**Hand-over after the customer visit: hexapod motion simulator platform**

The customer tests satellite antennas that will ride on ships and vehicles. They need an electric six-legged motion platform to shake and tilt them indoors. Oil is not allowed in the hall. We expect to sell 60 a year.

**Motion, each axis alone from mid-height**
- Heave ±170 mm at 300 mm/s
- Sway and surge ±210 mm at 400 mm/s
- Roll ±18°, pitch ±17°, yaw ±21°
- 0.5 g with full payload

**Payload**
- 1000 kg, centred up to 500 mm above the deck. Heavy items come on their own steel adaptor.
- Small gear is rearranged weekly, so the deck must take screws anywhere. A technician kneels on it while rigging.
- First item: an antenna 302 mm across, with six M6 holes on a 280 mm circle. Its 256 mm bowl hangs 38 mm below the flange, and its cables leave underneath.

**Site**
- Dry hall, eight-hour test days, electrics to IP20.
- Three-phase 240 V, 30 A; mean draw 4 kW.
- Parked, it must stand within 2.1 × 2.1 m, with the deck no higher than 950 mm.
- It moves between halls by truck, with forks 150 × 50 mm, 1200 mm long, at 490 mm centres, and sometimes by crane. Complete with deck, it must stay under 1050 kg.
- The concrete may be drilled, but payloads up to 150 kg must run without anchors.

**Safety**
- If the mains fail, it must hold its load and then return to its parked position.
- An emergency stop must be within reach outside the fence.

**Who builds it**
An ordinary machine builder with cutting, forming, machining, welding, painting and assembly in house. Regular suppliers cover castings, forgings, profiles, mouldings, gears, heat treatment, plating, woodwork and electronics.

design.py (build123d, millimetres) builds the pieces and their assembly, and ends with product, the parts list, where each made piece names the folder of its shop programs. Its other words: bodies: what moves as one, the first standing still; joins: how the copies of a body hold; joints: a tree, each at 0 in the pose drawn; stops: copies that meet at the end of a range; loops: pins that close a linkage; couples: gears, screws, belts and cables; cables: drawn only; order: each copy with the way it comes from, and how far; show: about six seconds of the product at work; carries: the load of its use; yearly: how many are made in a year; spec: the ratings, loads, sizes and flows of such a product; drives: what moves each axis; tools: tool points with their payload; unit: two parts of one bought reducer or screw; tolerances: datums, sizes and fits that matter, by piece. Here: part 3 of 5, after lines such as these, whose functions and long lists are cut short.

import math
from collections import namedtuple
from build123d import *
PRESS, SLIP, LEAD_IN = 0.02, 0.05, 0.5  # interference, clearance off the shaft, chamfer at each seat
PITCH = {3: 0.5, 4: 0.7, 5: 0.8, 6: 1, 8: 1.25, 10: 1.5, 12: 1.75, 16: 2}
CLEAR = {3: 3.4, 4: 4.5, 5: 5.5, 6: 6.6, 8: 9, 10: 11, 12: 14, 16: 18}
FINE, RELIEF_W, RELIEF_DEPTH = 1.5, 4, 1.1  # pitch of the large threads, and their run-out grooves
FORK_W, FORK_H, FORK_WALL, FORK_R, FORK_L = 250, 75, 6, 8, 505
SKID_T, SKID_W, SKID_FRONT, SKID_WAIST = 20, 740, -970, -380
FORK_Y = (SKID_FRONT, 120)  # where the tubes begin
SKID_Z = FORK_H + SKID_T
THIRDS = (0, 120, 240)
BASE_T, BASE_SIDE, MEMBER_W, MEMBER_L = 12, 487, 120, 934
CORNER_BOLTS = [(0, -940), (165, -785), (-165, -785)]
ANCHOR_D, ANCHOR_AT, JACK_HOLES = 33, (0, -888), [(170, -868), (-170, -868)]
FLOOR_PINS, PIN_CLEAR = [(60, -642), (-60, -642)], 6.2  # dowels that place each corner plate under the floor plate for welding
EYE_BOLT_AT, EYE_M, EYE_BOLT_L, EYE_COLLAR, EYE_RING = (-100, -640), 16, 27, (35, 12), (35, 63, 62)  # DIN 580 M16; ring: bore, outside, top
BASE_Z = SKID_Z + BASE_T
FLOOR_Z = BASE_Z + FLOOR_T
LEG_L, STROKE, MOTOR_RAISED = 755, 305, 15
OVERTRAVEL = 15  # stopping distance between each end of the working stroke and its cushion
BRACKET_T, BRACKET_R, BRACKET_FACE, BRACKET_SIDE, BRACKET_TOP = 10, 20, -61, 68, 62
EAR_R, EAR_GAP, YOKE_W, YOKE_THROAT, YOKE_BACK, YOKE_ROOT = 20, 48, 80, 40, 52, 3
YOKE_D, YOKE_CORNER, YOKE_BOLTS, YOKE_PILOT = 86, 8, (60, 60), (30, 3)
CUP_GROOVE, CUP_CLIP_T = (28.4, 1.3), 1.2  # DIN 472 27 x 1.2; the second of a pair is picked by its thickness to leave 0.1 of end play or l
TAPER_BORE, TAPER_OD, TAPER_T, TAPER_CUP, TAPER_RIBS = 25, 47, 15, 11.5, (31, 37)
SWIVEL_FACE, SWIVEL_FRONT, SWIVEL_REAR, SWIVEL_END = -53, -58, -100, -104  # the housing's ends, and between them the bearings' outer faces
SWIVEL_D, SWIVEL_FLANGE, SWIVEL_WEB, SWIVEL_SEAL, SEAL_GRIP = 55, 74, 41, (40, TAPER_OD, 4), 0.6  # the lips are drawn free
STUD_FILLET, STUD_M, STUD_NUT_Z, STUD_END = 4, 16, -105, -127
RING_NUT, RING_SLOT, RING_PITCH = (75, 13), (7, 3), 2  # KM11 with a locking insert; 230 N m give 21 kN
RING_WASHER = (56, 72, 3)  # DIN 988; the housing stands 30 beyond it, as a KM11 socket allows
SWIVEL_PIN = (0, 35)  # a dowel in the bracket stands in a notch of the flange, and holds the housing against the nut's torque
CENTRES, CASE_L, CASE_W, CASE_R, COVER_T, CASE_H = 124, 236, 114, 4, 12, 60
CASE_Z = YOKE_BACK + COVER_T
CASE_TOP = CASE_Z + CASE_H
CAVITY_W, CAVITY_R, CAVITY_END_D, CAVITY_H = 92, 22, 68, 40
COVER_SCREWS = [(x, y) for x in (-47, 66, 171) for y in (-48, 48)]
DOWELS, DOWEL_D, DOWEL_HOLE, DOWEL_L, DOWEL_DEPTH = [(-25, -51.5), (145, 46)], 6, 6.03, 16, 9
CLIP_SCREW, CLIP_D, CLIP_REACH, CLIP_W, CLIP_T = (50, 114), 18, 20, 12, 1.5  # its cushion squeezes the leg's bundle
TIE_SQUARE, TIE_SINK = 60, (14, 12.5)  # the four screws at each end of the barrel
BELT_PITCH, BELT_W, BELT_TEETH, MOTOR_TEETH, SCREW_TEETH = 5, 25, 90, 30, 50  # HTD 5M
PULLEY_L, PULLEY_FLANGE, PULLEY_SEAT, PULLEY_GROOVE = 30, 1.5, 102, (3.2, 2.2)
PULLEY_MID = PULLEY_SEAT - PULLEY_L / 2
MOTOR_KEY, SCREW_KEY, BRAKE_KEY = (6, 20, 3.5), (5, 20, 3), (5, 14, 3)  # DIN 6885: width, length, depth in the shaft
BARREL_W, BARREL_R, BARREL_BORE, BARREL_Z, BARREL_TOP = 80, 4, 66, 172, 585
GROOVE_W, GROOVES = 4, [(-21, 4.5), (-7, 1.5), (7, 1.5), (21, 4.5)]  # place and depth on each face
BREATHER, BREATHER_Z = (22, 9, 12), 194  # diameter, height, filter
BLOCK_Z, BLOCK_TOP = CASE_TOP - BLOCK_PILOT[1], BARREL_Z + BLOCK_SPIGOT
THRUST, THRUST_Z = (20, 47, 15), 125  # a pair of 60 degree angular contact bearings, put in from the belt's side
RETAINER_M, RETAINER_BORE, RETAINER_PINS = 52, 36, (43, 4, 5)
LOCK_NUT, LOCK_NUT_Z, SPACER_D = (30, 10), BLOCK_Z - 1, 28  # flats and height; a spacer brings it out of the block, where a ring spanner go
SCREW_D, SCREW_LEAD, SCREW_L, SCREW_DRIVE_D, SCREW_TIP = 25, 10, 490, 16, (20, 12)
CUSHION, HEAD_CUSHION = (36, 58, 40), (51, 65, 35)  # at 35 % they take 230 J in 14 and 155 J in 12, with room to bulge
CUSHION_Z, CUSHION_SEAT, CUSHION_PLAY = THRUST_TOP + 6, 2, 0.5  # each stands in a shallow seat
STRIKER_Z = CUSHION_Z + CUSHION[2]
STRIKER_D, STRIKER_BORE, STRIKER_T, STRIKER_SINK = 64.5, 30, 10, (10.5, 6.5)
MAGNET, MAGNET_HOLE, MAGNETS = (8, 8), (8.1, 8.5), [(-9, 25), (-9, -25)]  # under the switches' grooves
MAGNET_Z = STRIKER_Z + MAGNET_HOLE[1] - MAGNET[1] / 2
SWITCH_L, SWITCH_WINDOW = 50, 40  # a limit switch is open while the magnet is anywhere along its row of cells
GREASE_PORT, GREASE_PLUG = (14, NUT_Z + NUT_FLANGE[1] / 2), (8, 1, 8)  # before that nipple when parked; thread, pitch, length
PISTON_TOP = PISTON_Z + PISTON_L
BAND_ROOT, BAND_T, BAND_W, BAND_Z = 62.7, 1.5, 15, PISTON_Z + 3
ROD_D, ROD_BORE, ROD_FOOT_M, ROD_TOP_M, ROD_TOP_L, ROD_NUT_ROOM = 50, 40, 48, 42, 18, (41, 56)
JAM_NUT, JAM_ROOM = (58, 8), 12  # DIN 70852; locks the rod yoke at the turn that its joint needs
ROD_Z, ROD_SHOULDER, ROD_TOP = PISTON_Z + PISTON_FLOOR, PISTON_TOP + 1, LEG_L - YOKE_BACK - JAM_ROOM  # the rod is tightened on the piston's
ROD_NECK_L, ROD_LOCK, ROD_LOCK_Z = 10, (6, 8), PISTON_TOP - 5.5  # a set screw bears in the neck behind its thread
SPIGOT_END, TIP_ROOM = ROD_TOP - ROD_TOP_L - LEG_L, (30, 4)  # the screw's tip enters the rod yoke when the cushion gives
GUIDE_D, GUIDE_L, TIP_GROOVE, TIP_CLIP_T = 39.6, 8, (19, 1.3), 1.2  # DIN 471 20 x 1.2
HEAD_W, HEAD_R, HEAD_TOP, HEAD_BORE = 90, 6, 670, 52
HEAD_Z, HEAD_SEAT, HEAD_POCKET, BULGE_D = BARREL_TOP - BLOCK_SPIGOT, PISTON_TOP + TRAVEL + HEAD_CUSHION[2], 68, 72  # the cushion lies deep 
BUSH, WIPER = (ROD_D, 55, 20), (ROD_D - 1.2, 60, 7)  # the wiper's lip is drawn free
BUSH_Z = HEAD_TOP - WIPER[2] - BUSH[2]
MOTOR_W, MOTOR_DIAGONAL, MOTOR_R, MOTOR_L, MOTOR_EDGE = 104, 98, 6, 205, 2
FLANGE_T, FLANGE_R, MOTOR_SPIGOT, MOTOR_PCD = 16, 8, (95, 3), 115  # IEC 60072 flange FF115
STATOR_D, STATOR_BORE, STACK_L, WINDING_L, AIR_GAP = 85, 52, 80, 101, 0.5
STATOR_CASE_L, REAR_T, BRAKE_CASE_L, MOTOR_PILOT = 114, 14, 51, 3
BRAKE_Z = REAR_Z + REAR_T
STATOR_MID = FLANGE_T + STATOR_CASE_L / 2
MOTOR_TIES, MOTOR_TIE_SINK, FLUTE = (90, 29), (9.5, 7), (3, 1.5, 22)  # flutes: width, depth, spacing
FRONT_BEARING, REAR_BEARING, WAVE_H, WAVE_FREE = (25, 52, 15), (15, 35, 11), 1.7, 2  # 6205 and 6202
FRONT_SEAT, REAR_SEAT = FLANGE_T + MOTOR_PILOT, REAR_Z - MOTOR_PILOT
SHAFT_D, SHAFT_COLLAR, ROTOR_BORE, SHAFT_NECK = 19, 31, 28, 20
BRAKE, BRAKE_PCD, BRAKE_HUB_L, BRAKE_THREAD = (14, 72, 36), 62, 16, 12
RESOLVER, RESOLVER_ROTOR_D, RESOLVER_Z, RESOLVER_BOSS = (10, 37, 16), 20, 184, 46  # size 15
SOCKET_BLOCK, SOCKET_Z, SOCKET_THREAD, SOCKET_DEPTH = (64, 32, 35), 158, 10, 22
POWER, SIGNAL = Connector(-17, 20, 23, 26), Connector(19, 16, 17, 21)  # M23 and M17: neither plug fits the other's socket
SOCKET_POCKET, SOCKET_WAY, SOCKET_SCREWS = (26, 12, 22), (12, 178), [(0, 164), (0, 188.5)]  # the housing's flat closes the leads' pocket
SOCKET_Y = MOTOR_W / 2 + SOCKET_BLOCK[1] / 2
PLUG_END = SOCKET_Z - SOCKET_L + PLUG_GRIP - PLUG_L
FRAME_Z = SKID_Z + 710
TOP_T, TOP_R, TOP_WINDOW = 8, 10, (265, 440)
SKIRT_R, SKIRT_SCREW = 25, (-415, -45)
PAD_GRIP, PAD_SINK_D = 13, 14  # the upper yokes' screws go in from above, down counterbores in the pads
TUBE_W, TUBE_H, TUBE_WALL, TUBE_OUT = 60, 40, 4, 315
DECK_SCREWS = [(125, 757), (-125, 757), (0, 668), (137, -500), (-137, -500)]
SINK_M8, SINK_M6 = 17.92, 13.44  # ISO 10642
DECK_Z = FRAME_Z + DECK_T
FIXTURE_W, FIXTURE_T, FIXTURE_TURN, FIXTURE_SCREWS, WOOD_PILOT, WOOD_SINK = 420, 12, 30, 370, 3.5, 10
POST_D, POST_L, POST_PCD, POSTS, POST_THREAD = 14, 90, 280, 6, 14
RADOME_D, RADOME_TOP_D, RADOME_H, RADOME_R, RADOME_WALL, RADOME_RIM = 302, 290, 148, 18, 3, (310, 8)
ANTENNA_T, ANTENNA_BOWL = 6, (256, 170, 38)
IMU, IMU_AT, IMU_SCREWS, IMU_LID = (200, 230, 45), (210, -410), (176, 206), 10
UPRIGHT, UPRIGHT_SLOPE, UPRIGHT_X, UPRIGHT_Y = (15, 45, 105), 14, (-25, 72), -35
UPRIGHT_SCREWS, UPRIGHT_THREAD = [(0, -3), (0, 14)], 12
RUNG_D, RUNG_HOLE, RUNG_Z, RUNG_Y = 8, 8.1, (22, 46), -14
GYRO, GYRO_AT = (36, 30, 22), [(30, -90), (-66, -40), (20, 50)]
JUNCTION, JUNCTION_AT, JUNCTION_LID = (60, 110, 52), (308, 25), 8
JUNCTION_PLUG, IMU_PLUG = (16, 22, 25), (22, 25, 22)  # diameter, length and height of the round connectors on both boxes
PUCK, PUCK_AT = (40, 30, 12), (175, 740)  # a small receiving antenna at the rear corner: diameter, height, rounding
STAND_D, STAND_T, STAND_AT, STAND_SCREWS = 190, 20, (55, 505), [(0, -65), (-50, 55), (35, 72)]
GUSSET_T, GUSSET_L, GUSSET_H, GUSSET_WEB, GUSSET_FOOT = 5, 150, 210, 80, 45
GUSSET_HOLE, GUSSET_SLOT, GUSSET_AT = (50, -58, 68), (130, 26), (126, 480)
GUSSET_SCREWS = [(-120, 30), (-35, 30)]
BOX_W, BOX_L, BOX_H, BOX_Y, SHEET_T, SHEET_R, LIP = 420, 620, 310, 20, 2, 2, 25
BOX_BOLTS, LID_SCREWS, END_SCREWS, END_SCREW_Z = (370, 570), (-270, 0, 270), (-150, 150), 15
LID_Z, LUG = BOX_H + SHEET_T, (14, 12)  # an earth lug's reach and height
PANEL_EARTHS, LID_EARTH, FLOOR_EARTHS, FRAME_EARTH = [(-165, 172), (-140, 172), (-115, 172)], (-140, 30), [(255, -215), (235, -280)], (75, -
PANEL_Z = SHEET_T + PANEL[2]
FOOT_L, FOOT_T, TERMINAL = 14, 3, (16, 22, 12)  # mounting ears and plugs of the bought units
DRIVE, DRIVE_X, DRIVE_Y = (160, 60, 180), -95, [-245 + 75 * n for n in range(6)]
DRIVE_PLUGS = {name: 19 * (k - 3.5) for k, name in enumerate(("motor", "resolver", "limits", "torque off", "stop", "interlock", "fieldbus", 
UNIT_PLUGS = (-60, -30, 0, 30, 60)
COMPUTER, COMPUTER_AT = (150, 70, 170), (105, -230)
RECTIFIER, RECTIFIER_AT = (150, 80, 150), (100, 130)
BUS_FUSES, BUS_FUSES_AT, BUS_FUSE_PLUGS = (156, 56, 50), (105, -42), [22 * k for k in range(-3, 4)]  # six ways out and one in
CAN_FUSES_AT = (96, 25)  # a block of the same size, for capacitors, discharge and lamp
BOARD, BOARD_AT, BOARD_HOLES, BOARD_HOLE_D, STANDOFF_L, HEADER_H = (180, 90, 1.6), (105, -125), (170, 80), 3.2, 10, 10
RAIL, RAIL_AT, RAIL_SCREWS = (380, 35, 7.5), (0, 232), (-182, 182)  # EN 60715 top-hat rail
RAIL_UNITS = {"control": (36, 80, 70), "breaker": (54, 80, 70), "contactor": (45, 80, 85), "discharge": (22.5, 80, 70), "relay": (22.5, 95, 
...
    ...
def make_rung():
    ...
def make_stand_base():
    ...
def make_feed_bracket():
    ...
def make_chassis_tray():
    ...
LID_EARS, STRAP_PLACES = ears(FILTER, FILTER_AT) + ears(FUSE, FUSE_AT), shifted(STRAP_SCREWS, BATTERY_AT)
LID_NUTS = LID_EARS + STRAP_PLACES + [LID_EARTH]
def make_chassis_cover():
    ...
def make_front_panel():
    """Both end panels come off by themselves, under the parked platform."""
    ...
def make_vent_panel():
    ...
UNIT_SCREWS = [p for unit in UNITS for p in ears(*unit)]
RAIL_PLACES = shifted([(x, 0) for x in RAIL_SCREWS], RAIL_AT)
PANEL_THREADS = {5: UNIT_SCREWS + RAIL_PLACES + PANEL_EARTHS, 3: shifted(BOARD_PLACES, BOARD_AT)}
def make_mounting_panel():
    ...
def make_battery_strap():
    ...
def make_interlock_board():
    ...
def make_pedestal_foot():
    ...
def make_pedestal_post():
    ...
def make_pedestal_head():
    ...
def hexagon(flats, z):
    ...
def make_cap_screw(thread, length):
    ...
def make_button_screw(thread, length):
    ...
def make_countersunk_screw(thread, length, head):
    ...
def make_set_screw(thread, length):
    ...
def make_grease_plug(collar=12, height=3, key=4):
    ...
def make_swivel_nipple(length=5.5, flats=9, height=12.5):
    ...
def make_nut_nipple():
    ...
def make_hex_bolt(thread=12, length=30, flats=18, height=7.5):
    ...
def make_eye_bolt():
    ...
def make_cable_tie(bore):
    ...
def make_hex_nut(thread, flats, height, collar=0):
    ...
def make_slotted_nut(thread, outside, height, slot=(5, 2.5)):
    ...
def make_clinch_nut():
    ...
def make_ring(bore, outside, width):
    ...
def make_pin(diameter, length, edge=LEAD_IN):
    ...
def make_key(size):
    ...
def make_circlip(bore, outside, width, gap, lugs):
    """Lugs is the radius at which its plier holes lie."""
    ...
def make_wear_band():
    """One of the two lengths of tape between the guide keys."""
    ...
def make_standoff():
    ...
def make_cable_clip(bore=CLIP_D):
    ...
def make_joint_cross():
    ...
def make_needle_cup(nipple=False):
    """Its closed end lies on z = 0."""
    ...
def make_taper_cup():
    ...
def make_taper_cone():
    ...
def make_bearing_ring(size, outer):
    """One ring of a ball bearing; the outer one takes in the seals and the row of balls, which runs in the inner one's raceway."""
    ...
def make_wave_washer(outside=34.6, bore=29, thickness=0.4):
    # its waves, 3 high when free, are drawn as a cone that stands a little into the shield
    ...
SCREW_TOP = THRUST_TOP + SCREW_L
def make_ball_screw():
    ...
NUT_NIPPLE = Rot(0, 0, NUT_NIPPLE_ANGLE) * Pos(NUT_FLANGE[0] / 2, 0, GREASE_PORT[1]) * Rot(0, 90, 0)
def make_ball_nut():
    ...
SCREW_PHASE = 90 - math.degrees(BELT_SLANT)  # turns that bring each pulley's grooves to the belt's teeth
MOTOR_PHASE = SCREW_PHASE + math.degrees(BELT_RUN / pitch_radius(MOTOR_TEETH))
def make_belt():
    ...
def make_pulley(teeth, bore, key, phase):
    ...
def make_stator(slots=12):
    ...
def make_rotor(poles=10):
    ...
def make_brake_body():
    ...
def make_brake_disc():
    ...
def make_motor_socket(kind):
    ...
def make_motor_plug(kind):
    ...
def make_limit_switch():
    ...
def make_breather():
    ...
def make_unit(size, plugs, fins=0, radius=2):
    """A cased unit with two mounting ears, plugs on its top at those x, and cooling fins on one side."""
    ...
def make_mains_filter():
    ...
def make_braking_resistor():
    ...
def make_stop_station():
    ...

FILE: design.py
def make_stop_button():
    top = STOP_BOX[2]
    with BuildPart() as lid:  # the lid with its latching head, whose travel of 5 is left out
        with Locations((0, 0, STOP_BASE)):
            Box(*STOP_BOX[:2], top - STOP_BASE, align=LOW)
        fillet(lid.edges().filter_by(Axis.Z), 2 * STOP_WALL)
        offset(amount=-STOP_WALL, openings=lid.faces().sort_by(Axis.Z)[0])
        revolve(half_section(stepped(top, (29.5, top + 20), (40, top + 39), edge=2)))
    return lid.part


def cut_seam(size, z, radius):
    """The joint between a box and its lid."""
    with BuildSketch(Plane.XY.offset(z)) as seam:
        Rectangle(size[0] + 2, size[1] + 2)
        RectangleRounded(size[0] - 2, size[1] - 2, radius, mode=Mode.SUBTRACT)
    extrude(seam.sketch, -1, mode=Mode.SUBTRACT)


SWITCH_ENTRY = Pos(0, MAIN_SWITCH[1] / 2, MAIN_SWITCH[2] / 3) * Rot(-90, 0, 0)


def make_main_switch():
    box = make_unit(MAIN_SWITCH, [], radius=6)
    with BuildPart() as switch:
        add(box)
        cut_seam(MAIN_SWITCH, 0.7 * MAIN_SWITCH[2], 1)
        with Locations(*[Pos(MAIN_SWITCH[0] / 2, *at) * Rot(0, 90, 0) for at in SWITCH_GLANDS]):
            Cylinder(UMBILICAL_M / 2 + 1, FITTING_OUT, align=LOW)  # its two glands
        holes(MIDDLE, INLET_D, FITTING_IN + 2, (SWITCH_ENTRY, Location()))
    return switch.part


def make_switch_handle():
    collar, rim, grip, height = SWITCH_HANDLE
    with BuildPart() as handle:  # its quarter turn is left out
        revolve(half_section(stepped(0, (collar, rim), edge=2)))
        with BuildSketch():
            SlotOverall(collar - 6, grip)
        extrude(amount=height)
        holes([(collar / 4, (rim + height) / 2)], 8, grip, side_face(Plane.XZ.offset(grip / 2)))  # for a padlock
    return handle.part


def make_bus_lamp():
    with BuildPart() as lamp:
        revolve(half_section(stepped(-FITTING_IN, (PORT_D, 0), (PORT_D + 4, 3), (PORT_D, 8))))
    return lamp.part


def make_din_rail():
    length, width, height = RAIL
    half = [(width / 2 - 4, 0), (width / 2 - 4, height - 1), (width / 2, height - 1), (width / 2, height), (width / 2 - 5, height), (width / 2 - 5, 1)]
    with BuildPart() as rail:
        extrude(polygon(half + [(-y, z) for y, z in half[::-1]], Plane.YZ), length / 2, both=True)
        through([(x, 0) for x in RAIL_SCREWS], CLEAR[5])
    return rail.part


def make_rail_unit(kind):
    """A unit whose spring foot grips the top-hat rail; its terminals lie on the two shoulders."""
    width, length, height = RAIL_UNITS[kind]
    edge = RAIL[1] / 2
    half = [(edge, 0), (edge, -1), (edge - 0.6, -1), (edge, -4), (length / 2, -4), (length / 2, height - SHOULDER), (22, height - SHOULDER), (22, height)]
    with BuildPart() as unit:
        extrude(polygon(half + [(-y, z) for y, z in half[::-1]], Plane.YZ), width / 2, both=True)
    return unit.part


def make_fan(blades=7):
    side, depth = FAN
    with BuildPart() as fan:  # frame and impeller as one piece
        with BuildSketch():
            RectangleRounded(side, side, 6)
            Circle(side / 2 - 2, mode=Mode.SUBTRACT)
            Circle(side / 4.5)
        extrude(amount=depth)
        with PolarLocations(0, 2, 45, 180):
            Box(side, 5, 4, align=LOW)
        with Locations((0, 0, depth / 2)), PolarLocations(side / 3, blades):
            Box(side / 4, 0.7 * depth, 1.5, rotation=(45, 0, 0))
        through(corners(FAN_HOLES, FAN_HOLES), FAN_HOLE_D)
    return fan.part


def make_grommet():
    bore, hole, flange, bead, lip = GROMMET
    with BuildPart() as grommet:
        revolve(half_section(stepped(-SHEET_T - lip, (bead, -SHEET_T), (hole, 0), (flange, lip), edge=0.8), stepped(-SHEET_T - lip, (bore, lip), bore=True)))
    return grommet.part


def make_wall_fitting(thread, bore=0):
    """A socket or gland whose thread passes the wall to a lock nut."""
    with BuildPart() as fitting:
        revolve(half_section(stepped(-FITTING_IN, (thread, 0), (thread + 2, FITTING_OUT))))
        extrude(hexagon(thread + 6, 0), 5)
        if bore:
            Hole(bore / 2)
        else:
            holes(MIDDLE, thread - 4, FITTING_OUT / 2, face_at(FITTING_OUT))
    return fitting.part


def make_earth_lug():
    with BuildPart() as lug:
        Cylinder(5.5, 1, align=LOW)
        Box(5, LUG[0], 1, align=(Align.CENTER, Align.MIN, Align.MIN))
        with Locations((0, LUG[0])):
            Cylinder(3.5, LUG[1], align=LOW)
        Hole(CLEAR[5] / 2)
    return lug.part


def make_battery():
    with BuildPart() as battery:
        Box(*BATTERY, align=LOW)
        fillet(battery.edges() - battery.edges().group_by(Axis.Z)[0], 3)
        with Locations(*[(x, y, BATTERY[2]) for x, y in BATTERY_TABS]):
            Box(*BATTERY_TAB, align=LOW)  # 6.3 tabs in their insulated receptacles
    return battery.part


def make_foam_pad(size):
    with BuildPart() as pad:
        Box(*size, align=HIGH)
    return pad.part


def make_capacitor():
    diameter, height = CAN
    seam = height - CAN_CAP
    with BuildPart() as can:  # can and cap as one piece; the lead goes through the cap to fuse and terminals
        revolve(half_section(stepped(CAN_CLAMP[2], (diameter, seam - 1), (diameter - 2, seam), (diameter, height), edge=3)))
        revolve(groove_section(diameter / 6, diameter - 16, height - 1.5, 1.5), mode=Mode.SUBTRACT)
    return can.part


def make_capacitor_clamp():
    (diameter, height, floor), (circle, angle, width) = CAN_CLAMP, CAN_FEET
    with BuildPart() as clamp:  # drawn shut, without its slit and screw
        with BuildSketch():
            with PolarLocations(circle / 2 - width / 2, len(CLAMP_HOLES), angle):
                SlotCenterToCenter(width, width)
        extrude(amount=floor)
        Cylinder(diameter / 2, height, align=LOW)
        holes(MIDDLE, CAN[0], height - floor, face_at(height))
        through(CLAMP_HOLES, CLEAR[5])
    return clamp.part


def make_duct(length):
    half, wall = DUCT_W / 2, DUCT_WALL
    side = [(half, 0), (half, DUCT_H - 3), (half + 0.6, DUCT_H - 3), (half, DUCT_H), (half - wall, DUCT_H), (half - wall, wall)]
    with BuildPart() as duct:
        extrude(polygon(side + [(-y, z) for y, z in side[::-1]], Plane.YZ), length / 2, both=True)
        with Locations((0, 0, 3 * wall)), GridLocations(DUCT_PITCH, 0, int(length / DUCT_PITCH) - 1, 1):
            Box(DUCT_SLOT, 2 * DUCT_W, DUCT_H - 6 * wall, align=LOW, mode=Mode.SUBTRACT)
        through([(k * (length / 2 - DUCT_SCREW_IN), 0) for k in (-1, 1)], CLEAR[5])
    return duct.part


def make_duct_cover(length):
    half = DUCT_W / 2
    side = [(half + 0.6, 0), (half + 0.6, -3), (half, -3), (half + 0.6, -5), (half + 2, -5), (half + 2, 1.5)]
    with BuildPart() as cover:
        extrude(polygon([(y, z + DUCT_H) for y, z in side + [(-y, z) for y, z in side[::-1]]], Plane.YZ), length / 2, both=True)
    return cover.part


# Payload

def make_radome():
    rim, lip = RADOME_RIM
    with BuildPart() as radome:
        for wall, mode in ((0, Mode.ADD), (RADOME_WALL, Mode.SUBTRACT)):
            with BuildSketch(Plane.XZ) as section:
                Polygon((0, 0), (RADOME_D / 2 - wall, 0), (RADOME_TOP_D / 2 - wall, RADOME_H - wall), (0, RADOME_H - wall), align=None)
                fillet(section.vertices().group_by(Axis.Y)[-1].sort_by(Axis.X)[-1], RADOME_R - wall)
            revolve(mode=mode)
        revolve(groove_section(RADOME_D - RADOME_WALL, rim, 0, lip))
    return radome.part


def make_antenna_base():
    mouth, foot, depth = ANTENNA_BOWL
    with BuildPart() as base:
        revolve(half_section([(foot / 2, -depth), (mouth / 2, -depth / 2), (mouth / 2, 0), (RADOME_D / 2, 0), (RADOME_D / 2, ANTENNA_T)]))
        through(POST_PLACES, CLEAR[6])
    return base.part


def make_test_box(size, screws):
    with BuildPart() as box:
        Box(*size, align=LOW)
        fillet(box.edges().filter_by(Axis.Z), 3)
        with Locations(*[(x, y, size[2]) for x, y in screws]):
            CounterSinkHole(CLEAR[5] / 2, WOOD_SINK / 2, counter_sink_angle=90)
    return box.part


CRADLE_SCREWS = [p for x in UPRIGHT_X for p in shifted(UPRIGHT_SCREWS, (x, UPRIGHT_Y))]
GYRO_SCREWS = [p for at in GYRO_AT for p in ears(GYRO, at)]

def make_inertial_unit():
    box = make_test_box(IMU, corners(*IMU_SCREWS))
    with BuildPart() as unit:
        add(box)
        through(CRADLE_SCREWS, CLEAR[5])
        holes(CRADLE_SCREWS, 10, IMU[2] - IMU_LID, face_at(0, -1))
        holes(GYRO_SCREWS, 5, IMU_LID, face_at(IMU[2]))
        cut_seam(IMU, IMU[2] - IMU_LID, 2)
        with Locations(Pos(-IMU[0] / 2, 0, IMU_PLUG[2]) * Rot(0, -90, 0)):
            Cylinder(IMU_PLUG[0] / 2, IMU_PLUG[1], align=LOW)
    return unit.part


def make_junction_box():
    case = make_test_box(JUNCTION, JUNCTION_SCREWS)
    with BuildPart() as box:
        add(case)
        cut_seam(JUNCTION, JUNCTION[2] - JUNCTION_LID, 2)
        with Locations(Pos(0, -JUNCTION[1] / 2, JUNCTION_PLUG[2]) * Rot(90, 0, 0)):
            Cylinder(JUNCTION_PLUG[0] / 2, JUNCTION_PLUG[1], align=LOW)
    return box.part


def make_puck_antenna():
    diameter, height, rounding = PUCK
    with BuildPart() as puck:
        Cylinder(diameter / 2, height, align=LOW)
        fillet(puck.edges().sort_by(Axis.Z)[-1], rounding)
    return puck.part


# Places of the copies

def spots(points, z=0, way=1):
    return [Pos(x, y, z) * Rot(90 - 90 * way, 0, 0) for x, y in points]


def up(z, way=1):
    return spots(MIDDLE, z, way)


def in_seat(key, diameter, z):
    return [Pos(diameter / 2 - key[2], 0, z) * Rot(0, 90, 0)]


def on_legs(frames, piece, places=(Location(),)):
    """Copies of a piece at the given places in one or more frames of every leg."""
    return [getattr(leg, frame) * place * piece for leg in LEGS for frame in frames.split() for place in places]


def on(frame, piece, places=(Location(),)):
    return [frame * place * piece for place in places]


WORLD = Location()
ROUND = [Rot(0, 0, a) for a in THIRDS]
PLAIN_EYES = {"stud": EYES, "foot": EYES[1:], "rod": EYES, "top": EYES[1:]}  # each flange yoke's first eye takes the cup with the grease nipple
YOKE_SEATS = {"foot": spots(corners(*YOKE_BOLTS), -YOKE_THROAT), "top": spots(corners(*YOKE_BOLTS), -YOKE_BACK - PAD_GRIP, -1)}
TAPERS = up(SWIVEL_FRONT - TAPER_T) + up(SWIVEL_REAR + TAPER_T, -1)
THRUSTS = up(THRUST_Z) + up(THRUST_Z + THRUST[2])
SHAFT_ENDS = [(0, 0), (CENTRES, 0)]
# The switches are slid along their groove to open 1 outside the working stroke, 14 before each cushion; the drive stops a leg in 10.
# They stay open to 26 into each cushion, further than a leg can go. A leg whose lower switch is open homes upward.
SWITCH_Z = (MAGNET_Z + OVERTRAVEL - 1 - SWITCH_WINDOW / 2, MAGNET_Z + OVERTRAVEL + STROKE + 1 + SWITCH_WINDOW / 2)
WASHER_T, PULLEY_WASHER, BRAKE_SEAT = 1.6, (6.4, 24, 3), BRAKE_Z + MOTOR_PILOT
DECK_TOP, FIXTURE = Pos(0, 0, DECK_Z), Pos(0, 0, DECK_Z) * Rot(0, 0, FIXTURE_TURN)
ANTENNA, IMU_TOP = FIXTURE * Pos(0, 0, FIXTURE_T + POST_L), Pos(*IMU_AT, DECK_Z + IMU[2])
GUSSET = Pos(*GUSSET_AT, DECK_Z + STAND_T)
PANEL_TOP, LID = CHASSIS * Pos(0, 0, PANEL_Z), CHASSIS * Pos(0, 0, LID_Z)
RAIL_TOP = PANEL_TOP * Pos(0, RAIL_AT[1], RAIL[2])
LEFT, RIGHT = CHASSIS * LEFT_WALL, CHASSIS * RIGHT_WALL
BOX_FRONT, BOX_REAR = [Rot(0, 0, a) * Plane.XZ.offset(BOX_L / 2).location for a in (0, 180)]
TRAY_ENDS, LID_ENDS = [[end * Pos(x, z) for end in (BOX_FRONT, BOX_REAR) for x in END_SCREWS] for z in (END_SCREW_Z, LID_Z - END_SCREW_Z)]
LUGS = [*[PANEL_TOP * Pos(*at) for at in PANEL_EARTHS], LID * Pos(*LID_EARTH), *spots(FLOOR_EARTHS, FLOOR_Z), FRAME_LUG]
BATTERIES = shifted([(0, k * BATTERY[1] / 2) for k in (-1, 1)], BATTERY_AT)
SIDE_PADS = [Rot(0, 0, turn + a) * Plane.XZ.offset(out + STRAP_PLAY).location * Pos(x, SIDE_PAD_Z)
             for turn, out, along in ((0, BATTERY[1], SIDE_PAD_X), (90, BATTERY[0] / 2, [0])) for a in (0, 180) for x in along]
PEDESTAL, RESISTOR_SEAT = Pos(*PEDESTAL_AT), Pos(*RESISTOR_AT, SKID_Z)
PEDESTAL_TOP = PEDESTAL * Pos(0, PEDESTAL_HEAD_Y, PEDESTAL_H)
SWITCH_BOX, STOP_STATION = PEDESTAL_TOP * SWITCH_PLACE, PEDESTAL_TOP * STOP_PLACE
LEAD_CLIPS = [place for on_skid, on_foot in zip(SKID_CLIPS, FOOT_CLIPS) for place in (Pos(*on_skid, SKID_Z), PEDESTAL * Pos(*on_foot, PEDESTAL_FOOT[2]))]
CLIP_Z, DUCT_Z = FLOOR_Z + CLIP_T + CLIP_D / 2, FLOOR_Z + DUCT_H / 2
LEG_DRIVES = (0, 1, 5, 2, 3, 4)
FLOOR_WAYS = [[(-60, -394, CLIP_Z), (-125, -390, CLIP_Z + 22), (-190, -386, CLIP_Z + 44), (-290, -320, 250)],  # each leg's cables, from their clip on the floor plate
              [(-225, -430, CLIP_Z), (-295, -380, 190), (-330, -310, 240)],
              [(220, 410, CLIP_Z), (-295, 410, CLIP_Z), (-295, 150, CLIP_Z)],
              [(541, 40, CLIP_Z), (506, -4, DUCT_Z), (173, DUCT_FRONT, DUCT_Z), (-173, DUCT_FRONT, DUCT_Z), (-290, -378, DUCT_Z), (-360, -257, 200)],
              [(-467, 0, CLIP_Z)],
              [(-418, 180, CLIP_Z), (-380, 90, 215)]]
DRIVE_HOLES = [(LEFT * Pos(DRIVE_Y[k], GROMMET_Z)).position for k in LEG_DRIVES]
RISERS = [(Vector(laid[-1]), hole - Vector(85, 0)) for laid, hole in zip(FLOOR_WAYS, DRIVE_HOLES)]
BUNDLE_TIES = [Plane((a + b) / 2, z_dir=b - a).location * Rot(0, 0, 90) for a, b in [*RISERS, map(Vector, FLOOR_WAYS[0][:3:2])]]
UMBILICAL_CLIP = (FRAME_CLIP * Pos(CLIP_REACH, 0, CLIP_T + UMBILICAL_D / 2)).position

if __name__ == "__main__":
    m5_screw, clinch_nut, grommet, cable_clip = make_button_screw(5, 8), make_clinch_nut(), make_grommet(), make_cable_clip()
    cover_screw, contactor, dowel = make_button_screw(5, 10), make_rail_unit("contactor"), make_pin(DOWEL_D, DOWEL_L)
    small_gland, small_nut = make_wall_fitting(PORT_D, GLAND_BORE), make_hex_nut(PORT_D, 19, 3)
    large_gland, large_nut = make_wall_fitting(UMBILICAL_M, UMBILICAL_D), make_hex_nut(UMBILICAL_M, 30, 3.5)
    assembly = Compound(children=[
        Pos(0, 0, FORK_H) * make_skid_plate(),  # Skid plate-1
        *on(WORLD, make_fork_tube(), spots([(k * (SKID_W - FORK_W) / 2, y) for y in FORK_Y for k in (-1, 1)], FORK_H / 2)),  # Fork tube
        *on(WORLD, make_skid_foot(), spots(thrice([ANCHOR_AT])[1:])),  # Skid foot
        *on(Pos(0, 0, SKID_Z), make_corner_plate(), ROUND),  # Corner plate
        *on(WORLD, make_base_member(), [turn * Pos(0, BASE_SIDE - MEMBER_W / 2, SKID_Z + BASE_T / 2) for turn in ROUND]),  # Base member
        Pos(0, 0, BASE_Z) * make_floor_plate(),  # Floor plate-1
        *on(WORLD, make_right_bracket(), [leg.bracket for leg in LEGS[::2]]),  # Right bracket
        *on(WORLD, make_left_bracket(), [leg.bracket for leg in LEGS[1::2]]),  # Left bracket
        *on(WORLD, make_hex_bolt(), spots(thrice(CORNER_BOLTS), BASE_Z)),  # Base bolt
        *on(WORLD, dowel, spots(thrice(FLOOR_PINS), BASE_Z - DOWEL_DEPTH)),  # Corner dowel
        *on(WORLD, make_eye_bolt(), [turn * Plane((*EYE_BOLT_AT, FLOOR_Z), x_dir=EYE_BOLT_AT, z_dir=(0, 0, 1)).location for turn in ROUND]),  # Eye bolt

        *on_legs("bracket", make_swivel_housing()),  # Swivel housing
        *on_legs("bracket", dowel, spots([SWIVEL_PIN], BRACKET_FACE - DOWEL_DEPTH)),  # Swivel dowel
        *on_legs("bracket", make_ring(*RING_WASHER), up(BRACKET_FACE - BRACKET_T, -1)),  # Ring washer
        *on_legs("bracket", make_slotted_nut(SWIVEL_D, *RING_NUT, RING_SLOT), up(BRACKET_FACE - BRACKET_T - RING_WASHER[2], -1)),  # Ring nut
        *on_legs("stud", make_taper_cup(), TAPERS),  # Swivel bearing outer ring
        *on_legs("stud", make_taper_cone(), TAPERS),  # Swivel bearing inner ring
        *on_legs("stud", make_stud_yoke()),  # Stud yoke
        *on_legs("stud", make_seal_sleeve()),  # Seal sleeve
        *on_legs("stud", make_ring(SWIVEL_SEAL[0] - SEAL_GRIP, *SWIVEL_SEAL[1:]), up(SWIVEL_FACE, -1) + up(SWIVEL_END)),  # Swivel seal
        *on_legs("bracket", make_swivel_nipple(), [Pos(0, 0, STUD_END) * Rot(0, 0, 90) * FLIP]),  # Swivel nipple
        *on_legs("stud", make_dust_cap()),  # Dust cap
        *on_legs("stud", make_hex_nut(STUD_M, 24, 14.8, 4.8), up(STUD_NUT_Z, -1)),  # Stud nut
        *on_legs("foot", make_flange_yoke()),  # Flange yoke
        *on_legs("top", make_upper_flange_yoke()),  # Upper flange yoke
        *on_legs("rod", make_rod_yoke()),  # Rod yoke
        *on(WORLD, make_cap_screw(8, 25), [getattr(leg, yoke) * seat for leg in LEGS for yoke, seats in YOKE_SEATS.items() for seat in seats]),  # Yoke screw
        *on_legs("lower_cross upper_cross", make_joint_cross()),  # Joint cross
        *on(WORLD, make_needle_cup(), [getattr(leg, yoke) * eye for leg in LEGS for yoke, eyes in PLAIN_EYES.items() for eye in eyes]),  # Needle cup
        *on_legs("foot top", make_needle_cup(nipple=True), EYES[:1]),  # Nipple cup
        *on_legs("stud foot rod top", make_circlip(CUP_GROOVE[0] - 5, CUP_GROOVE[0], CUP_CLIP_T, 6, lugs=11.2), EYES),  # Eye circlip

        *on_legs("axis", make_belt_cover()),  # Belt cover
        *on_legs("axis", make_cap_screw(6, 25), spots(COVER_SCREWS, YOKE_BACK, -1)),  # Belt cover screw
        *on_legs("axis", dowel, spots(DOWELS, CASE_Z + DOWEL_DEPTH - DOWEL_L)),  # Dowel
        *on_legs("axis", make_belt_housing()),  # Belt housing
        *on_legs("axis", make_cap_screw(8, 70), spots(TIES, CASE_Z + CAVITY_H + TIE_SINK[1], -1)),  # Barrel screw
        *on_legs("axis", make_bearing_block()),  # Bearing block
        *on_legs("axis", make_bearing_ring(THRUST, True), THRUSTS),  # Thrust bearing outer ring
        *on_legs("axis", make_bearing_ring(THRUST, False), THRUSTS),  # Thrust bearing inner ring
        *on_legs("axis", make_retainer_ring()),  # Retainer ring
        *on_legs("axis", make_bearing_spacer()),  # Bearing spacer
        *on_legs("axis", make_hex_nut(THRUST[0], *LOCK_NUT), up(LOCK_NUT_Z, -1)),  # Lock nut
        *on_legs("axis", make_ball_screw()),  # Ball screw
        *on_legs("axis", make_ball_nut()),  # Ball nut
        *on_legs("axis", make_nut_nipple(), [NUT_NIPPLE]),  # Nut nipple
        *on_legs("axis", make_striker_ring()),  # Striker ring
        *on_legs("axis", make_pin(*MAGNET, edge=0), spots(MAGNETS, MAGNET_Z - MAGNET[1] / 2)),  # Magnet
        *on_legs("axis", make_cap_screw(6, 25), spots(NUT_BOLTS, STRIKER_Z + STRIKER_SINK[1], -1)),  # Piston screw
        *on_legs("axis", make_piston()),  # Piston
        *on_legs("axis", make_wear_band(), [Pos(0, 0, BAND_Z + 0.1) * Rot(0, 0, a) for a in (0, 180)]),  # Wear band
        *on_legs("axis", make_guide_key(), SLIDER_SEATS),  # Guide key
        *on_legs("axis", make_rod()),  # Rod
        *on_legs("axis", make_set_screw(*ROD_LOCK), [Pos(ROD_FOOT_RELIEF[0] / 2 + ROD_LOCK[1], 0, ROD_LOCK_Z) * Rot(0, 90, 0)]),  # Rod set screw
        *on_legs("axis", make_slotted_nut(ROD_TOP_M, *JAM_NUT), up(ROD_TOP)),  # Jam nut
        *on_legs("axis", make_tip_guide(), up(SCREW_TOP)),  # Tip guide
        *on_legs("axis", make_circlip(TIP_GROOVE[0], TIP_GROOVE[0] + 4.2, TIP_CLIP_T, 3.6, lugs=11.7), up(SCREW_TOP + GUIDE_L)),  # Tip circlip
        *on_legs("axis", make_ring(*CUSHION), up(CUSHION_Z)),  # End cushion
        *on_legs("axis", make_ring(*HEAD_CUSHION), up(HEAD_SEAT, -1)),  # Head cushion
        *on_legs("axis", make_barrel()),  # Barrel
        *on_legs("axis", make_breather(), [Pos(BARREL_W / 2, 0, BREATHER_Z) * Rot(0, 90, 0)]),  # Breather
        *on_legs("axis", make_grease_plug(), [Pos(-BARREL_W / 2, *GREASE_PORT) * Rot(0, -90, 0)]),  # Grease plug
        *on(WORLD, make_limit_switch(), [leg.axis * Pos(GROOVES[0][0], leg.hand * BARREL_W / 2, z) * Rot(0, 0, 90 - 90 * leg.hand) for leg in LEGS for z in SWITCH_Z]),  # Limit switch
        *on_legs("axis", make_cylinder_head()),  # Cylinder head
        *on_legs("axis", make_cap_screw(8, 100), spots(TIES, HEAD_TOP)),  # Head screw
        *on_legs("axis", make_ring(BUSH[0] + PRESS, BUSH[1] + PRESS, BUSH[2]), up(BUSH_Z)),  # Rod bush
        *on_legs("axis", make_ring(*WIPER), up(HEAD_TOP, -1)),  # Rod wiper
        *on_legs("axis", make_pulley(SCREW_TEETH, SCREW_DRIVE_D, SCREW_KEY, SCREW_PHASE), up(PULLEY_MID)),  # Screw pulley
        *on_legs("axis", make_pulley(MOTOR_TEETH, SHAFT_D, MOTOR_KEY, MOTOR_PHASE), spots(SHAFT_ENDS[1:], PULLEY_MID)),  # Motor pulley
        *on_legs("axis", make_belt(), up(PULLEY_MID)),  # Timing belt
        *on_legs("axis", make_key(SCREW_KEY), in_seat(SCREW_KEY, SCREW_DRIVE_D, PULLEY_MID)),  # Screw key
        *on_legs("axis", make_ring(*PULLEY_WASHER), spots(SHAFT_ENDS, PULLEY_SEAT - PULLEY_L, -1)),  # Pulley washer
        *on_legs("axis", make_button_screw(6, 12), spots(SHAFT_ENDS, PULLEY_SEAT - PULLEY_L - PULLEY_WASHER[2], -1)),  # Pulley screw

        *on_legs("motor", make_front_shield()),  # Front shield
        *on_legs("motor", make_stator_housing()),  # Stator housing
        *on_legs("motor", make_rear_shield()),  # Rear shield
        *on_legs("motor", make_brake_housing()),  # Brake housing
        *on_legs("motor", make_motor_cap()),  # Motor cap
        *on_legs("motor", make_cap_screw(5, 190), spots(corners(*MOTOR_TIES), MOTOR_L - MOTOR_TIE_SINK[1])),  # Motor tie screw
        *on_legs("motor", make_cap_screw(8, 30), spots(MOTOR_BOLTS, FLANGE_T + WASHER_T)),  # Motor screw
        *on_legs("motor", make_ring(8.4, 15, WASHER_T), spots(MOTOR_BOLTS, FLANGE_T)),  # Motor washer
        *on_legs("motor", make_stator(), up(STATOR_MID)),  # Motor stator
        *on_legs("shaft", make_rotor(), up(STATOR_MID)),  # Motor rotor
        *on_legs("shaft", make_motor_shaft()),  # Motor shaft
        *on_legs("shaft", make_key(MOTOR_KEY), in_seat(MOTOR_KEY, SHAFT_D, PULLEY_MID - CASE_TOP)),  # Motor key
        *on_legs("shaft", make_key(BRAKE_KEY), in_seat(BRAKE_KEY, BRAKE[0], BRAKE_KEY_Z)),  # Brake key
        *on_legs("motor", make_bearing_ring(FRONT_BEARING, True), up(FRONT_SEAT, -1)),  # Front bearing outer ring
        *on_legs("shaft", make_bearing_ring(FRONT_BEARING, False), up(FRONT_SEAT, -1)),  # Front bearing inner ring
        *on_legs("motor", make_bearing_ring(REAR_BEARING, True), up(REAR_SEAT)),  # Rear bearing outer ring
        *on_legs("shaft", make_bearing_ring(REAR_BEARING, False), up(REAR_SEAT)),  # Rear bearing inner ring
        *on_legs("motor", make_wave_washer(), up(REAR_SEAT + REAR_BEARING[2])),  # Wave washer
        *on_legs("motor", make_brake_body(), up(BRAKE_SEAT)),  # Brake
        *on_legs("shaft", make_brake_disc(), up(BRAKE_SEAT)),  # Brake disc
        *on_legs("motor", make_cap_screw(4, 45), spots(BRAKE_BOLTS, BRAKE_SEAT + BRAKE[2])),  # Brake screw
        *on_legs("motor", make_ring(RESOLVER_ROTOR_D + 2 * AIR_GAP, RESOLVER[1] - SLIP, RESOLVER[2]), up(RESOLVER_Z)),  # Resolver stator
        *on_legs("shaft", make_ring(RESOLVER[0], RESOLVER_ROTOR_D, RESOLVER[2]), up(RESOLVER_Z)),  # Resolver rotor
        *on_legs("motor", make_socket_block()),  # Socket block
        *on_legs("motor", make_cap_screw(4, 40), [Pos(x, MOTOR_W / 2 + SOCKET_BLOCK[1], z) * Rot(-90, 0, 0) for x, z in SOCKET_SCREWS]),  # Socket block screw
        *on_legs("motor", make_motor_socket(POWER), [Pos(POWER.x, SOCKET_Y, SOCKET_Z)]),  # Motor socket
        *on_legs("motor", make_motor_socket(SIGNAL), [Pos(SIGNAL.x, SOCKET_Y, SOCKET_Z)]),  # Signal socket
        *on_legs("motor", make_motor_plug(POWER), [Pos(POWER.x, SOCKET_Y, PLUG_END)]),  # Motor plug
        *on_legs("motor", make_motor_plug(SIGNAL), [Pos(SIGNAL.x, SOCKET_Y, PLUG_END)]),  # Signal plug

        *on(WORLD, cable_clip, LEG_CLIPS + BASE_CLIPS),  # Cable clip
        *on(WORLD, cover_screw, [place * Pos(0, 0, CLIP_T) for place in LEG_CLIPS + BASE_CLIPS]),  # Clip screw
        *on(WORLD, make_cable_tie(BUNDLE_D), BUNDLE_TIES),  # Bundle tie
        Pos(UMBILICAL_X - BRAID_D / 2, UMBILICAL_CLIP.Y, UMBILICAL_TIE_Z) * make_cable_tie(UMBILICAL_D + BRAID_D),  # Umbilical tie-1
        LONG_DUCT * make_duct(DUCT_LONG),  # Long duct-1
        LONG_DUCT * make_duct_cover(DUCT_LONG),  # Long duct cover-1
        SHORT_DUCT * make_duct(DUCT_SHORT),  # Short duct-1
        SHORT_DUCT * make_duct_cover(DUCT_SHORT),  # Short duct cover-1
        *on(WORLD, cover_screw, [place * Pos(0, 0, DUCT_WALL) for place in DUCT_SCREWS]),  # Duct screw
        *on(WORLD, make_capacitor(), spots(CANS, FLOOR_Z)),  # Bus capacitor
        *on(WORLD, make_capacitor_clamp(), spots(CANS, FLOOR_Z)),  # Capacitor clamp
        *on(WORLD, cover_screw, spots(CAN_SCREWS, FLOOR_Z + CAN_CLAMP[2])),  # Capacitor screw
        RESISTOR_SEAT * make_braking_resistor(),  # Braking resistor-1
        *on(RESISTOR_SEAT, cover_screw, spots(RESISTOR_SCREWS, FOOT_T)),  # Cage screw

        PEDESTAL * make_pedestal_foot(),  # Pedestal foot-1
        PEDESTAL * Pos(0, 0, PEDESTAL_FOOT[2]) * make_pedestal_post(),  # Pedestal post-1
        PEDESTAL_TOP * make_pedestal_head(),  # Pedestal head-1
        *on(WORLD, make_cable_clip(UMBILICAL_D), LEAD_CLIPS[:4]),  # Supply clip
        *on(WORLD, make_cable_clip(GLAND_BORE), LEAD_CLIPS[4:]),  # Stop lead clip
        *on(WORLD, cover_screw, [place * Pos(0, 0, CLIP_T) for place in LEAD_CLIPS]),  # Lead clip screw
        SWITCH_BOX * make_main_switch(),  # Main switch-1
        SWITCH_BOX * Pos(0, 0, MAIN_SWITCH[2]) * make_switch_handle(),  # Main switch handle-1
        SWITCH_BOX * SWITCH_ENTRY * make_wall_fitting(INLET_D),  # Mains inlet-1
        *on(SWITCH_BOX, cover_screw, spots(ears(MAIN_SWITCH), FOOT_T)),  # Main switch screw
        STOP_STATION * make_stop_station(),  # Stop station-1
        STOP_STATION * make_stop_button(),  # Emergency stop button-1
        *on(PEDESTAL_TOP, make_button_screw(4, 10), spots(STOP_PLACES, STOP_WALL)),  # Station screw

        CHASSIS * make_chassis_tray(),  # Chassis tray-1
        CHASSIS * make_chassis_cover(),  # Chassis cover-1
        CHASSIS * BOX_FRONT * make_front_panel(),  # Front panel-1
        CHASSIS * BOX_REAR * make_vent_panel(),  # Vent panel-1
        CHASSIS * Pos(0, 0, SHEET_T) * make_mounting_panel(),  # Mounting panel-1
        *on(PANEL_TOP, make_cap_screw(8, 20), spots(corners(*BOX_BOLTS))),  # Chassis bolt
        *on(CHASSIS, clinch_nut, spots(LID_PLACES, BOX_H - SHEET_T, -1) + [end * FLIP * Pos(0, 0, SHEET_T) for end in TRAY_ENDS]),  # Tray nut
        *on(CHASSIS, cover_screw, spots(LID_PLACES, LID_Z) + [end * Pos(0, 0, SHEET_T) for pair in zip(TRAY_ENDS, LID_ENDS) for end in pair]),  # Chassis cover screw
        *on(CHASSIS, clinch_nut, spots(LID_NUTS, BOX_H, -1) + [end * FLIP * Pos(0, 0, SHEET_T) for end in LID_ENDS]),  # Cover nut
        *on(PANEL_TOP, make_unit(DRIVE, DRIVE_PLUGS.values(), 12), spots([(DRIVE_X, y) for y in DRIVE_Y])),  # Servo drive
        PANEL_TOP * Pos(*COMPUTER_AT) * make_unit(COMPUTER, UNIT_PLUGS, 10),  # Motion computer-1
        PANEL_TOP * Pos(*RECTIFIER_AT) * make_unit(RECTIFIER, UNIT_PLUGS, 10),  # Rectifier-1
        PANEL_TOP * Pos(*CAN_FUSES_AT) * make_unit(BUS_FUSES, BUS_FUSE_PLUGS),  # Capacitor fuse block-1
        PANEL_TOP * Pos(*BUS_FUSES_AT) * make_unit(BUS_FUSES, BUS_FUSE_PLUGS),  # Bus fuse block-1
        PANEL_TOP * Pos(*RAIL_AT) * make_din_rail(),  # DIN rail-1
        *on(WORLD, make_earth_lug(), LUGS),  # Earth lug
        *on(WORLD, m5_screw, [lug * Pos(0, 0, 1) for lug in LUGS[len(PANEL_EARTHS):]]),  # Earth screw
        FRAME_CLIP * make_cable_clip(UMBILICAL_D),  # Frame clip-1
        FRAME_CLIP * Pos(0, 0, CLIP_T) * m5_screw,  # Frame clip screw-1
        *on(PANEL_TOP, m5_screw, spots(UNIT_SCREWS, FOOT_T)),  # Unit screw
        *on(PANEL_TOP, make_button_screw(5, 6), spots(RAIL_PLACES + PANEL_EARTHS, 1)),  # Panel screw
        RAIL_TOP * Pos(RAIL_X["breaker"], 0) * make_rail_unit("breaker"),  # Circuit breaker-1
        RAIL_TOP * Pos(RAIL_X["control"], 0) * make_rail_unit("control"),  # Control breaker-1
        RAIL_TOP * Pos(RAIL_X["contactor"], 0) * contactor,  # Contactor-1
        RAIL_TOP * Pos(RAIL_X["second contactor"], 0) * contactor,  # Contactor-2
        RAIL_TOP * Pos(RAIL_X["discharge"], 0) * make_rail_unit("discharge"),  # Discharge relay-1

        RAIL_TOP * Pos(RAIL_X["relay"], 0) * make_rail_unit("relay"),  # Safety relay-1
        RAIL_TOP * Pos(RAIL_X["supply"], 0) * make_rail_unit("supply"),  # Power supply-1
        RAIL_TOP * Pos(RAIL_X["charger"], 0) * make_rail_unit("charger"),  # Battery charger-1
        *on(PANEL_TOP, make_standoff(), spots(PANEL_THREADS[3])),  # Board standoff
        PANEL_TOP * Pos(*BOARD_AT, STANDOFF_L) * make_interlock_board(),  # Interlock board-1
        *on(PANEL_TOP, make_cap_screw(3, 6), spots(PANEL_THREADS[3], STANDOFF_L + BOARD[2])),  # Board screw
        *on(CHASSIS * BOX_REAR, make_fan(), spots([FAN_AT], 0, -1)),  # Fan
        *on(CHASSIS * BOX_REAR, make_button_screw(4, 45), spots(FAN_PLACES, SHEET_T)),  # Fan screw
        *on(CHASSIS * BOX_REAR, make_hex_nut(4, 7, 3.2), spots(FAN_PLACES, -FAN[1], -1)),  # Fan nut
        *on(LEFT, grommet, spots([(y, GROMMET_Z) for y in DRIVE_Y], 0, -1)),  # Grommet
        *on(LID, grommet, spots([LID_GROMMET])),  # Grommet
        *on(LEFT, large_gland, spots([MAINS_AT, BATTERY_GLAND_AT], 0, -1)),  # Supply gland
        *on(LEFT, large_nut, spots([MAINS_AT, BATTERY_GLAND_AT], SHEET_T)),  # Gland nut
        *on(LEFT, make_wall_fitting(PORT_D), spots([PORT_AT], 0, -1)),  # Ethernet socket
        *on(LEFT, make_wall_fitting(PORT_D), spots([STOP_PORT_AT], 0, -1)),  # Operator socket
        *on(LEFT, make_bus_lamp(), spots([LAMP_AT], 0, -1)),  # Bus lamp
        *on(LEFT, small_gland, spots([GLAND_AT], 0, -1)),  # Cable gland
        *on(RIGHT, small_gland, spots([EARTH_GLAND, THERMAL_GLAND])),  # Cable gland
        *on(LEFT, small_nut, spots([PORT_AT, STOP_PORT_AT, GLAND_AT, LAMP_AT], SHEET_T)),  # Fitting nut
        *on(RIGHT, small_nut, spots([EARTH_GLAND, THERMAL_GLAND], -SHEET_T, -1)),  # Fitting nut
        *on(RIGHT, make_wall_fitting(BUS_GLAND_M, BUS_LEAD_D), spots([*CAN_GLANDS, RESISTOR_GLAND])),  # Bus gland
        *on(RIGHT, make_hex_nut(BUS_GLAND_M, 24, 3), spots([*CAN_GLANDS, RESISTOR_GLAND], -SHEET_T, -1)),  # Bus gland nut
        *on(RIGHT, large_gland, spots([UMBILICAL_AT])),  # Umbilical gland
        *on(RIGHT, large_nut, spots([UMBILICAL_AT], -SHEET_T, -1)),  # Gland nut
        LID * Pos(*FILTER_AT) * make_mains_filter(),  # Mains filter-1
        *on(LID, make_battery(), spots(BATTERIES)),  # Battery
        LID * Pos(*FUSE_AT) * make_unit(FUSE, FUSE_PLUGS),  # Battery fuse-1
        LID * Pos(*BATTERY_AT, STRAP_H) * make_foam_pad(BATTERY_PAD),  # Battery pad-1
        *on(LID * Pos(*BATTERY_AT), make_foam_pad(SIDE_PAD), SIDE_PADS),  # Side pad
        LID * Pos(*BATTERY_AT) * make_battery_strap(),  # Battery strap-1
        *on(LID, cover_screw, spots(LID_EARS, FOOT_T) + spots(STRAP_PLACES, SHEET_T)),  # Top screw

        Pos(0, 0, FRAME_Z) * make_top_plate(),  # Top plate-1
        *on(WORLD, make_frame_tube(), [turn * Pos(0, -TUBE_OUT, FRAME_Z - TOP_T - TUBE_H / 2) for turn in ROUND]),  # Frame tube
        *on(WORLD, make_joint_pad(), PADS),  # Joint pad
        *on(WORLD, dowel, spots(TOP_PINS, FRAME_Z - TOP_T - DOWEL_DEPTH)),  # Pad dowel
        Pos(0, 0, FRAME_Z) * FRONT_SKIRT.location * Pos(*SKIRT_SCREW) * make_button_screw(8, 10),  # Skirt screw-1
        Pos(0, 0, FRAME_Z) * make_deck(),  # Deck-1
        *on(DECK_TOP, make_countersunk_screw(8, 35, SINK_M8), spots(thrice(DECK_SCREWS))),  # Deck screw

        FIXTURE * make_fixture_plate(),  # Fixture plate-1
        *on(DECK_TOP, make_countersunk_screw(5, 35, WOOD_SINK), spots(WOOD_SCREWS, FIXTURE_T)),  # Fixture screw
        *on(FIXTURE, make_antenna_post(), spots(POST_PLACES, FIXTURE_T)),  # Antenna post
        *on(FIXTURE, make_countersunk_screw(6, 20, SINK_M6), spots(POST_PLACES, 0, -1)),  # Post screw
        ANTENNA * make_antenna_base(),  # Antenna base-1
        ANTENNA * Pos(0, 0, ANTENNA_T) * make_radome(),  # Radome-1
        *on(ANTENNA, make_cap_screw(6, 16), spots(POST_PLACES, ANTENNA_T)),  # Antenna screw
        Pos(*IMU_AT, DECK_Z) * make_inertial_unit(),  # Inertial unit-1
        *on(IMU_TOP, make_countersunk_screw(5, 65, WOOD_SINK), spots(corners(*IMU_SCREWS))),  # Inertial unit screw
        *on(IMU_TOP, make_upright(), spots([(x, UPRIGHT_Y) for x in UPRIGHT_X])),  # Upright
        *on(IMU_TOP, make_cap_screw(5, 20), spots(CRADLE_SCREWS, -IMU_LID, -1)),  # Upright screw
        *on(IMU_TOP, make_rung(), [Pos(sum(UPRIGHT_X) / 2, UPRIGHT_Y + RUNG_Y, z) for z in RUNG_Z]),  # Rung
        *on(IMU_TOP, make_unit(GYRO, []), spots(GYRO_AT)),  # Rate gyro
        *on(IMU_TOP, cover_screw, spots(GYRO_SCREWS, FOOT_T)),  # Gyro screw
        Pos(*JUNCTION_AT, DECK_Z) * make_junction_box(),  # Junction box-1
        Pos(*PUCK_AT, DECK_Z) * make_puck_antenna(),  # Puck antenna-1
        *on(Pos(*JUNCTION_AT, DECK_Z), make_countersunk_screw(5, 75, WOOD_SINK), spots(JUNCTION_SCREWS, JUNCTION[2])),  # Junction screw
        Pos(*STAND_AT, DECK_Z) * make_stand_base(),  # Stand base-1
        *on(Pos(*STAND_AT, DECK_Z), make_countersunk_screw(5, 40, WOOD_SINK), spots(STAND_SCREWS, STAND_T)),  # Stand screw
        GUSSET * make_feed_bracket(),  # Feed bracket-1
        *on(GUSSET, make_cap_screw(5, 20), spots(GUSSET_SCREWS, GUSSET_T)),  # Feed bracket screw
    ])


# The pieces

def made(name, material, finish, *threads):
    return name, {"folder": name.lower().replace(" ", "_"), "material": material, "finish": finish, **({"threads": list(threads)} if threads else {})}


def bought(name, what, finish=None, material=None, grams=None, *threads, **more):
    entry = {"bought": what, "finish": finish, "material": material, "grams": grams, "threads": list(threads), **more}
    return name, {word: value for word, value in entry.items() if value}


def thread(male, diameter, start, end, pitch=None, place=WORLD):
    start, end = (list((place * Pos(0, 0, z)).position) for z in (start, end))
    return {"male": male, "d": diameter, "pitch": pitch or PITCH.get(diameter, FINE), "from": start, "to": end}


STEEL, ALLOY, C45, SHEET = "mild steel S235", "alloy steel 42CrMo4", "steel C45", "steel DC01"  # 42CrMo4 comes quenched and tempered
ALUMINIUM, EXTRUDED, RACE_STEEL, STAINLESS = "aluminium 6061-T6", "aluminium 6063-T6", "bearing steel 100Cr6", "stainless steel 303"
YELLOW, GREY, BLACK, CHARCOAL = "#dcc548 paint", "#434f58 paint", "#1d1f22 paint", "#2b3036 paint"
BRIGHT, DARK, LINED = "zinc steel", "blackened steel", "mild steel strip with sintered bronze and PTFE lining"
MOTOR = "frameless brushless servo motor 85 x 80, bore 28, 320 V, 7.3 N m, 21 N m peak, 3500 rpm, with thermistor"
BALL_SCREW = "ball screw and nut 25 x 10, thread 490 long, 29 kN, 58 HRC, ends machined"
TAPER, NEEDLE_CUP = "taper roller bearing 32005, 25 x 47 x 15", "sealed needle bearing cup of a joint cross, bore 17, 27 across, full complement, 25 kN static"
ANGULAR = "angular contact ball screw support bearing 20TAC47, 20 x 47 x 15, sealed"
SERVO_BRAKE, RESOLVER_NAME = "spring-applied servo brake 12 N m, 24 V 15 W, bore 14", "frameless resolver size 15, bore 10"
STOP, ANTENNA_NAME = "emergency stop station 68 x 68 with cable gland, 40 mm mushroom button, 2 NC, 24 V 3 A", "satellite antenna under test"
ISOLATOR = "enclosed main switch with padlockable handle, 4 poles, 240 V 40 A, with earth terminal, two cable glands and an M32 entry"
FASTENERS = {  # every thread in the legs, the joints and the platform's metal is set with medium-strength thread lock, but for the earth lug's
    "ISO4017 M12x30": ["Base bolt"], "ISO7040 M16": ["Stud nut"], "ISO4762 M8x25": ["Yoke screw"], "ISO4762 M8x30": ["Motor screw"],
    "ISO4762 M8x20": ["Chassis bolt"], "ISO4762 M8x70": ["Barrel screw"], "ISO4762 M8x100": ["Head screw"],
    "ISO4762 M6x25": ["Belt cover screw", "Piston screw"], "ISO4762 M6x16": ["Antenna screw"], "ISO7380 M6x12": ["Pulley screw"],
    "ISO4762 M5x20": ["Upright screw", "Feed bracket screw"], "ISO2338 6x16": ["Dowel", "Corner dowel", "Pad dowel", "Swivel dowel"], "ISO4026 M6x8": ["Rod set screw"],
    "ISO4762 M4x45": ["Brake screw"], "ISO4762 M4x40": ["Socket block screw"], "ISO4762 M3x6": ["Board screw"], "CLINCH M5": ["Tray nut", "Cover nut"],
    "ISO7380 M5x10": ["Clip screw", "Duct screw", "Chassis cover screw", "Top screw", "Gyro screw", "Capacitor screw", "Main switch screw", "Cage screw", "Lead clip screw"],
    "ISO7380 M8x10": ["Skirt screw"], "ISO7380 M4x10": ["Station screw"], "ISO7380 M4x45": ["Fan screw"], "ISO4032 M4": ["Fan nut"],
    "ISO7380 M5x8": ["Unit screw", "Earth screw", "Frame clip screw"], "ISO7380 M5x6": ["Panel screw"],
    "ISO10642 M8x35": ["Deck screw"], "ISO10642 M6x20": ["Post screw"],
    "WOOD 5x35": ["Fixture screw"], "WOOD 5x40": ["Stand screw"], "WOOD 5x65": ["Inertial unit screw"], "WOOD 5x75": ["Junction screw"],
}
PIECES = dict([
    made("Skid plate", STEEL, YELLOW), made("Fork tube", STEEL, YELLOW), made("Skid foot", STEEL, YELLOW),
    made("Corner plate", STEEL, GREY), made("Base member", STEEL, GREY), made("Floor plate", STEEL, CHARCOAL),
    *[made(f"{side} bracket", "structural steel S355", GREY) for side in ("Right", "Left")],
    made("Swivel housing", C45, "yellow zinc steel", thread(True, SWIVEL_D, SWIVEL_END, SWIVEL_RELIEF[2], RING_PITCH)),
    made("Dust cap", STAINLESS, "stainless steel"), made("Seal sleeve", STAINLESS, "stainless steel"),
    made("Stud yoke", ALLOY, DARK), made("Flange yoke", ALLOY, DARK), made("Upper flange yoke", ALLOY, DARK),
    made("Rod yoke", ALLOY, DARK, thread(True, ROD_TOP_M, SPIGOT_END, ROD_YOKE_RELIEF[2])),
    made("Belt cover", STEEL, CHARCOAL), made("Belt housing", ALUMINIUM, CHARCOAL),
    made("Bearing block", C45, CHARCOAL, thread(False, RETAINER_M, BLOCK_Z, THRUST_Z)),
    made("Retainer ring", C45, DARK, thread(True, RETAINER_M, BLOCK_Z, THRUST_Z)), made("Bearing spacer", C45, DARK),
    made("Barrel", EXTRUDED, "#343944 anodised"), made("Cylinder head", ALUMINIUM, CHARCOAL), made("Striker ring", ALUMINIUM, "aluminium"),
    made("Piston", C45, DARK, thread(False, ROD_FOOT_M, ROD_Z, PISTON_TOP)), made("Guide key", "acetal (POM)", "white plastic"),
    made("Rod", C45, "chrome", thread(True, ROD_FOOT_M, ROD_Z, ROD_FOOT_RELIEF[2]), thread(False, ROD_TOP_M, ROD_TOP - ROD_TOP_L, ROD_TOP)),
    made("Tip guide", "acetal (POM)", "white plastic"),
    made("Front shield", ALUMINIUM, CHARCOAL), made("Stator housing", EXTRUDED, CHARCOAL), made("Rear shield", ALUMINIUM, CHARCOAL),
    made("Brake housing", EXTRUDED, CHARCOAL), made("Motor cap", ALUMINIUM, CHARCOAL), made("Motor shaft", C45, "bright steel"),
    made("Socket block", ALUMINIUM, CHARCOAL),
    made("Top plate", STEEL, CHARCOAL), made("Frame tube", STEEL, CHARCOAL), made("Joint pad", STEEL, CHARCOAL), made("Deck", "plywood", "#e6d272 paint"),
    made("Fixture plate", ALUMINIUM, "aluminium"), made("Antenna post", ALUMINIUM, "aluminium"), made("Upright", ALUMINIUM, "aluminium"),
    made("Rung", STEEL, DARK), made("Stand base", ALUMINIUM, "aluminium"), made("Feed bracket", "aluminium 5052-H32", "#a8935a paint"),
    made("Chassis tray", SHEET, BLACK), made("Chassis cover", SHEET, BLACK), made("Battery strap", SHEET, BLACK),
    made("Front panel", SHEET, BLACK), made("Vent panel", SHEET, BLACK), made("Mounting panel", STEEL, BRIGHT), made("Interlock board", "FR4", "green"),
    made("Pedestal foot", STEEL, GREY), made("Pedestal post", STEEL, GREY), made("Pedestal head", STEEL, GREY),

    *[bought(name, what, BRIGHT) for what, names in FASTENERS.items() for name in names],
    bought("Ring nut", "slotted shaft nut KMK11 with locking insert and set screw, M55 x 2", DARK, "steel", 190, thread(False, SWIVEL_D, 0, RING_NUT[1], RING_PITCH)),
    bought("Ring washer", "hardened support washer DIN 988, 56 x 72 x 3", DARK, "steel", 38),
    bought("Jam nut", "slotted nut DIN 70852 M42 x 1.5", DARK, "steel", 70, thread(False, ROD_TOP_M, 0, JAM_NUT[1])),
    bought("Lock nut", "self-locking precision shaft nut M20 x 1, hexagon 30", DARK, "steel", 37, thread(False, THRUST[0], 0, LOCK_NUT[1], 1)),
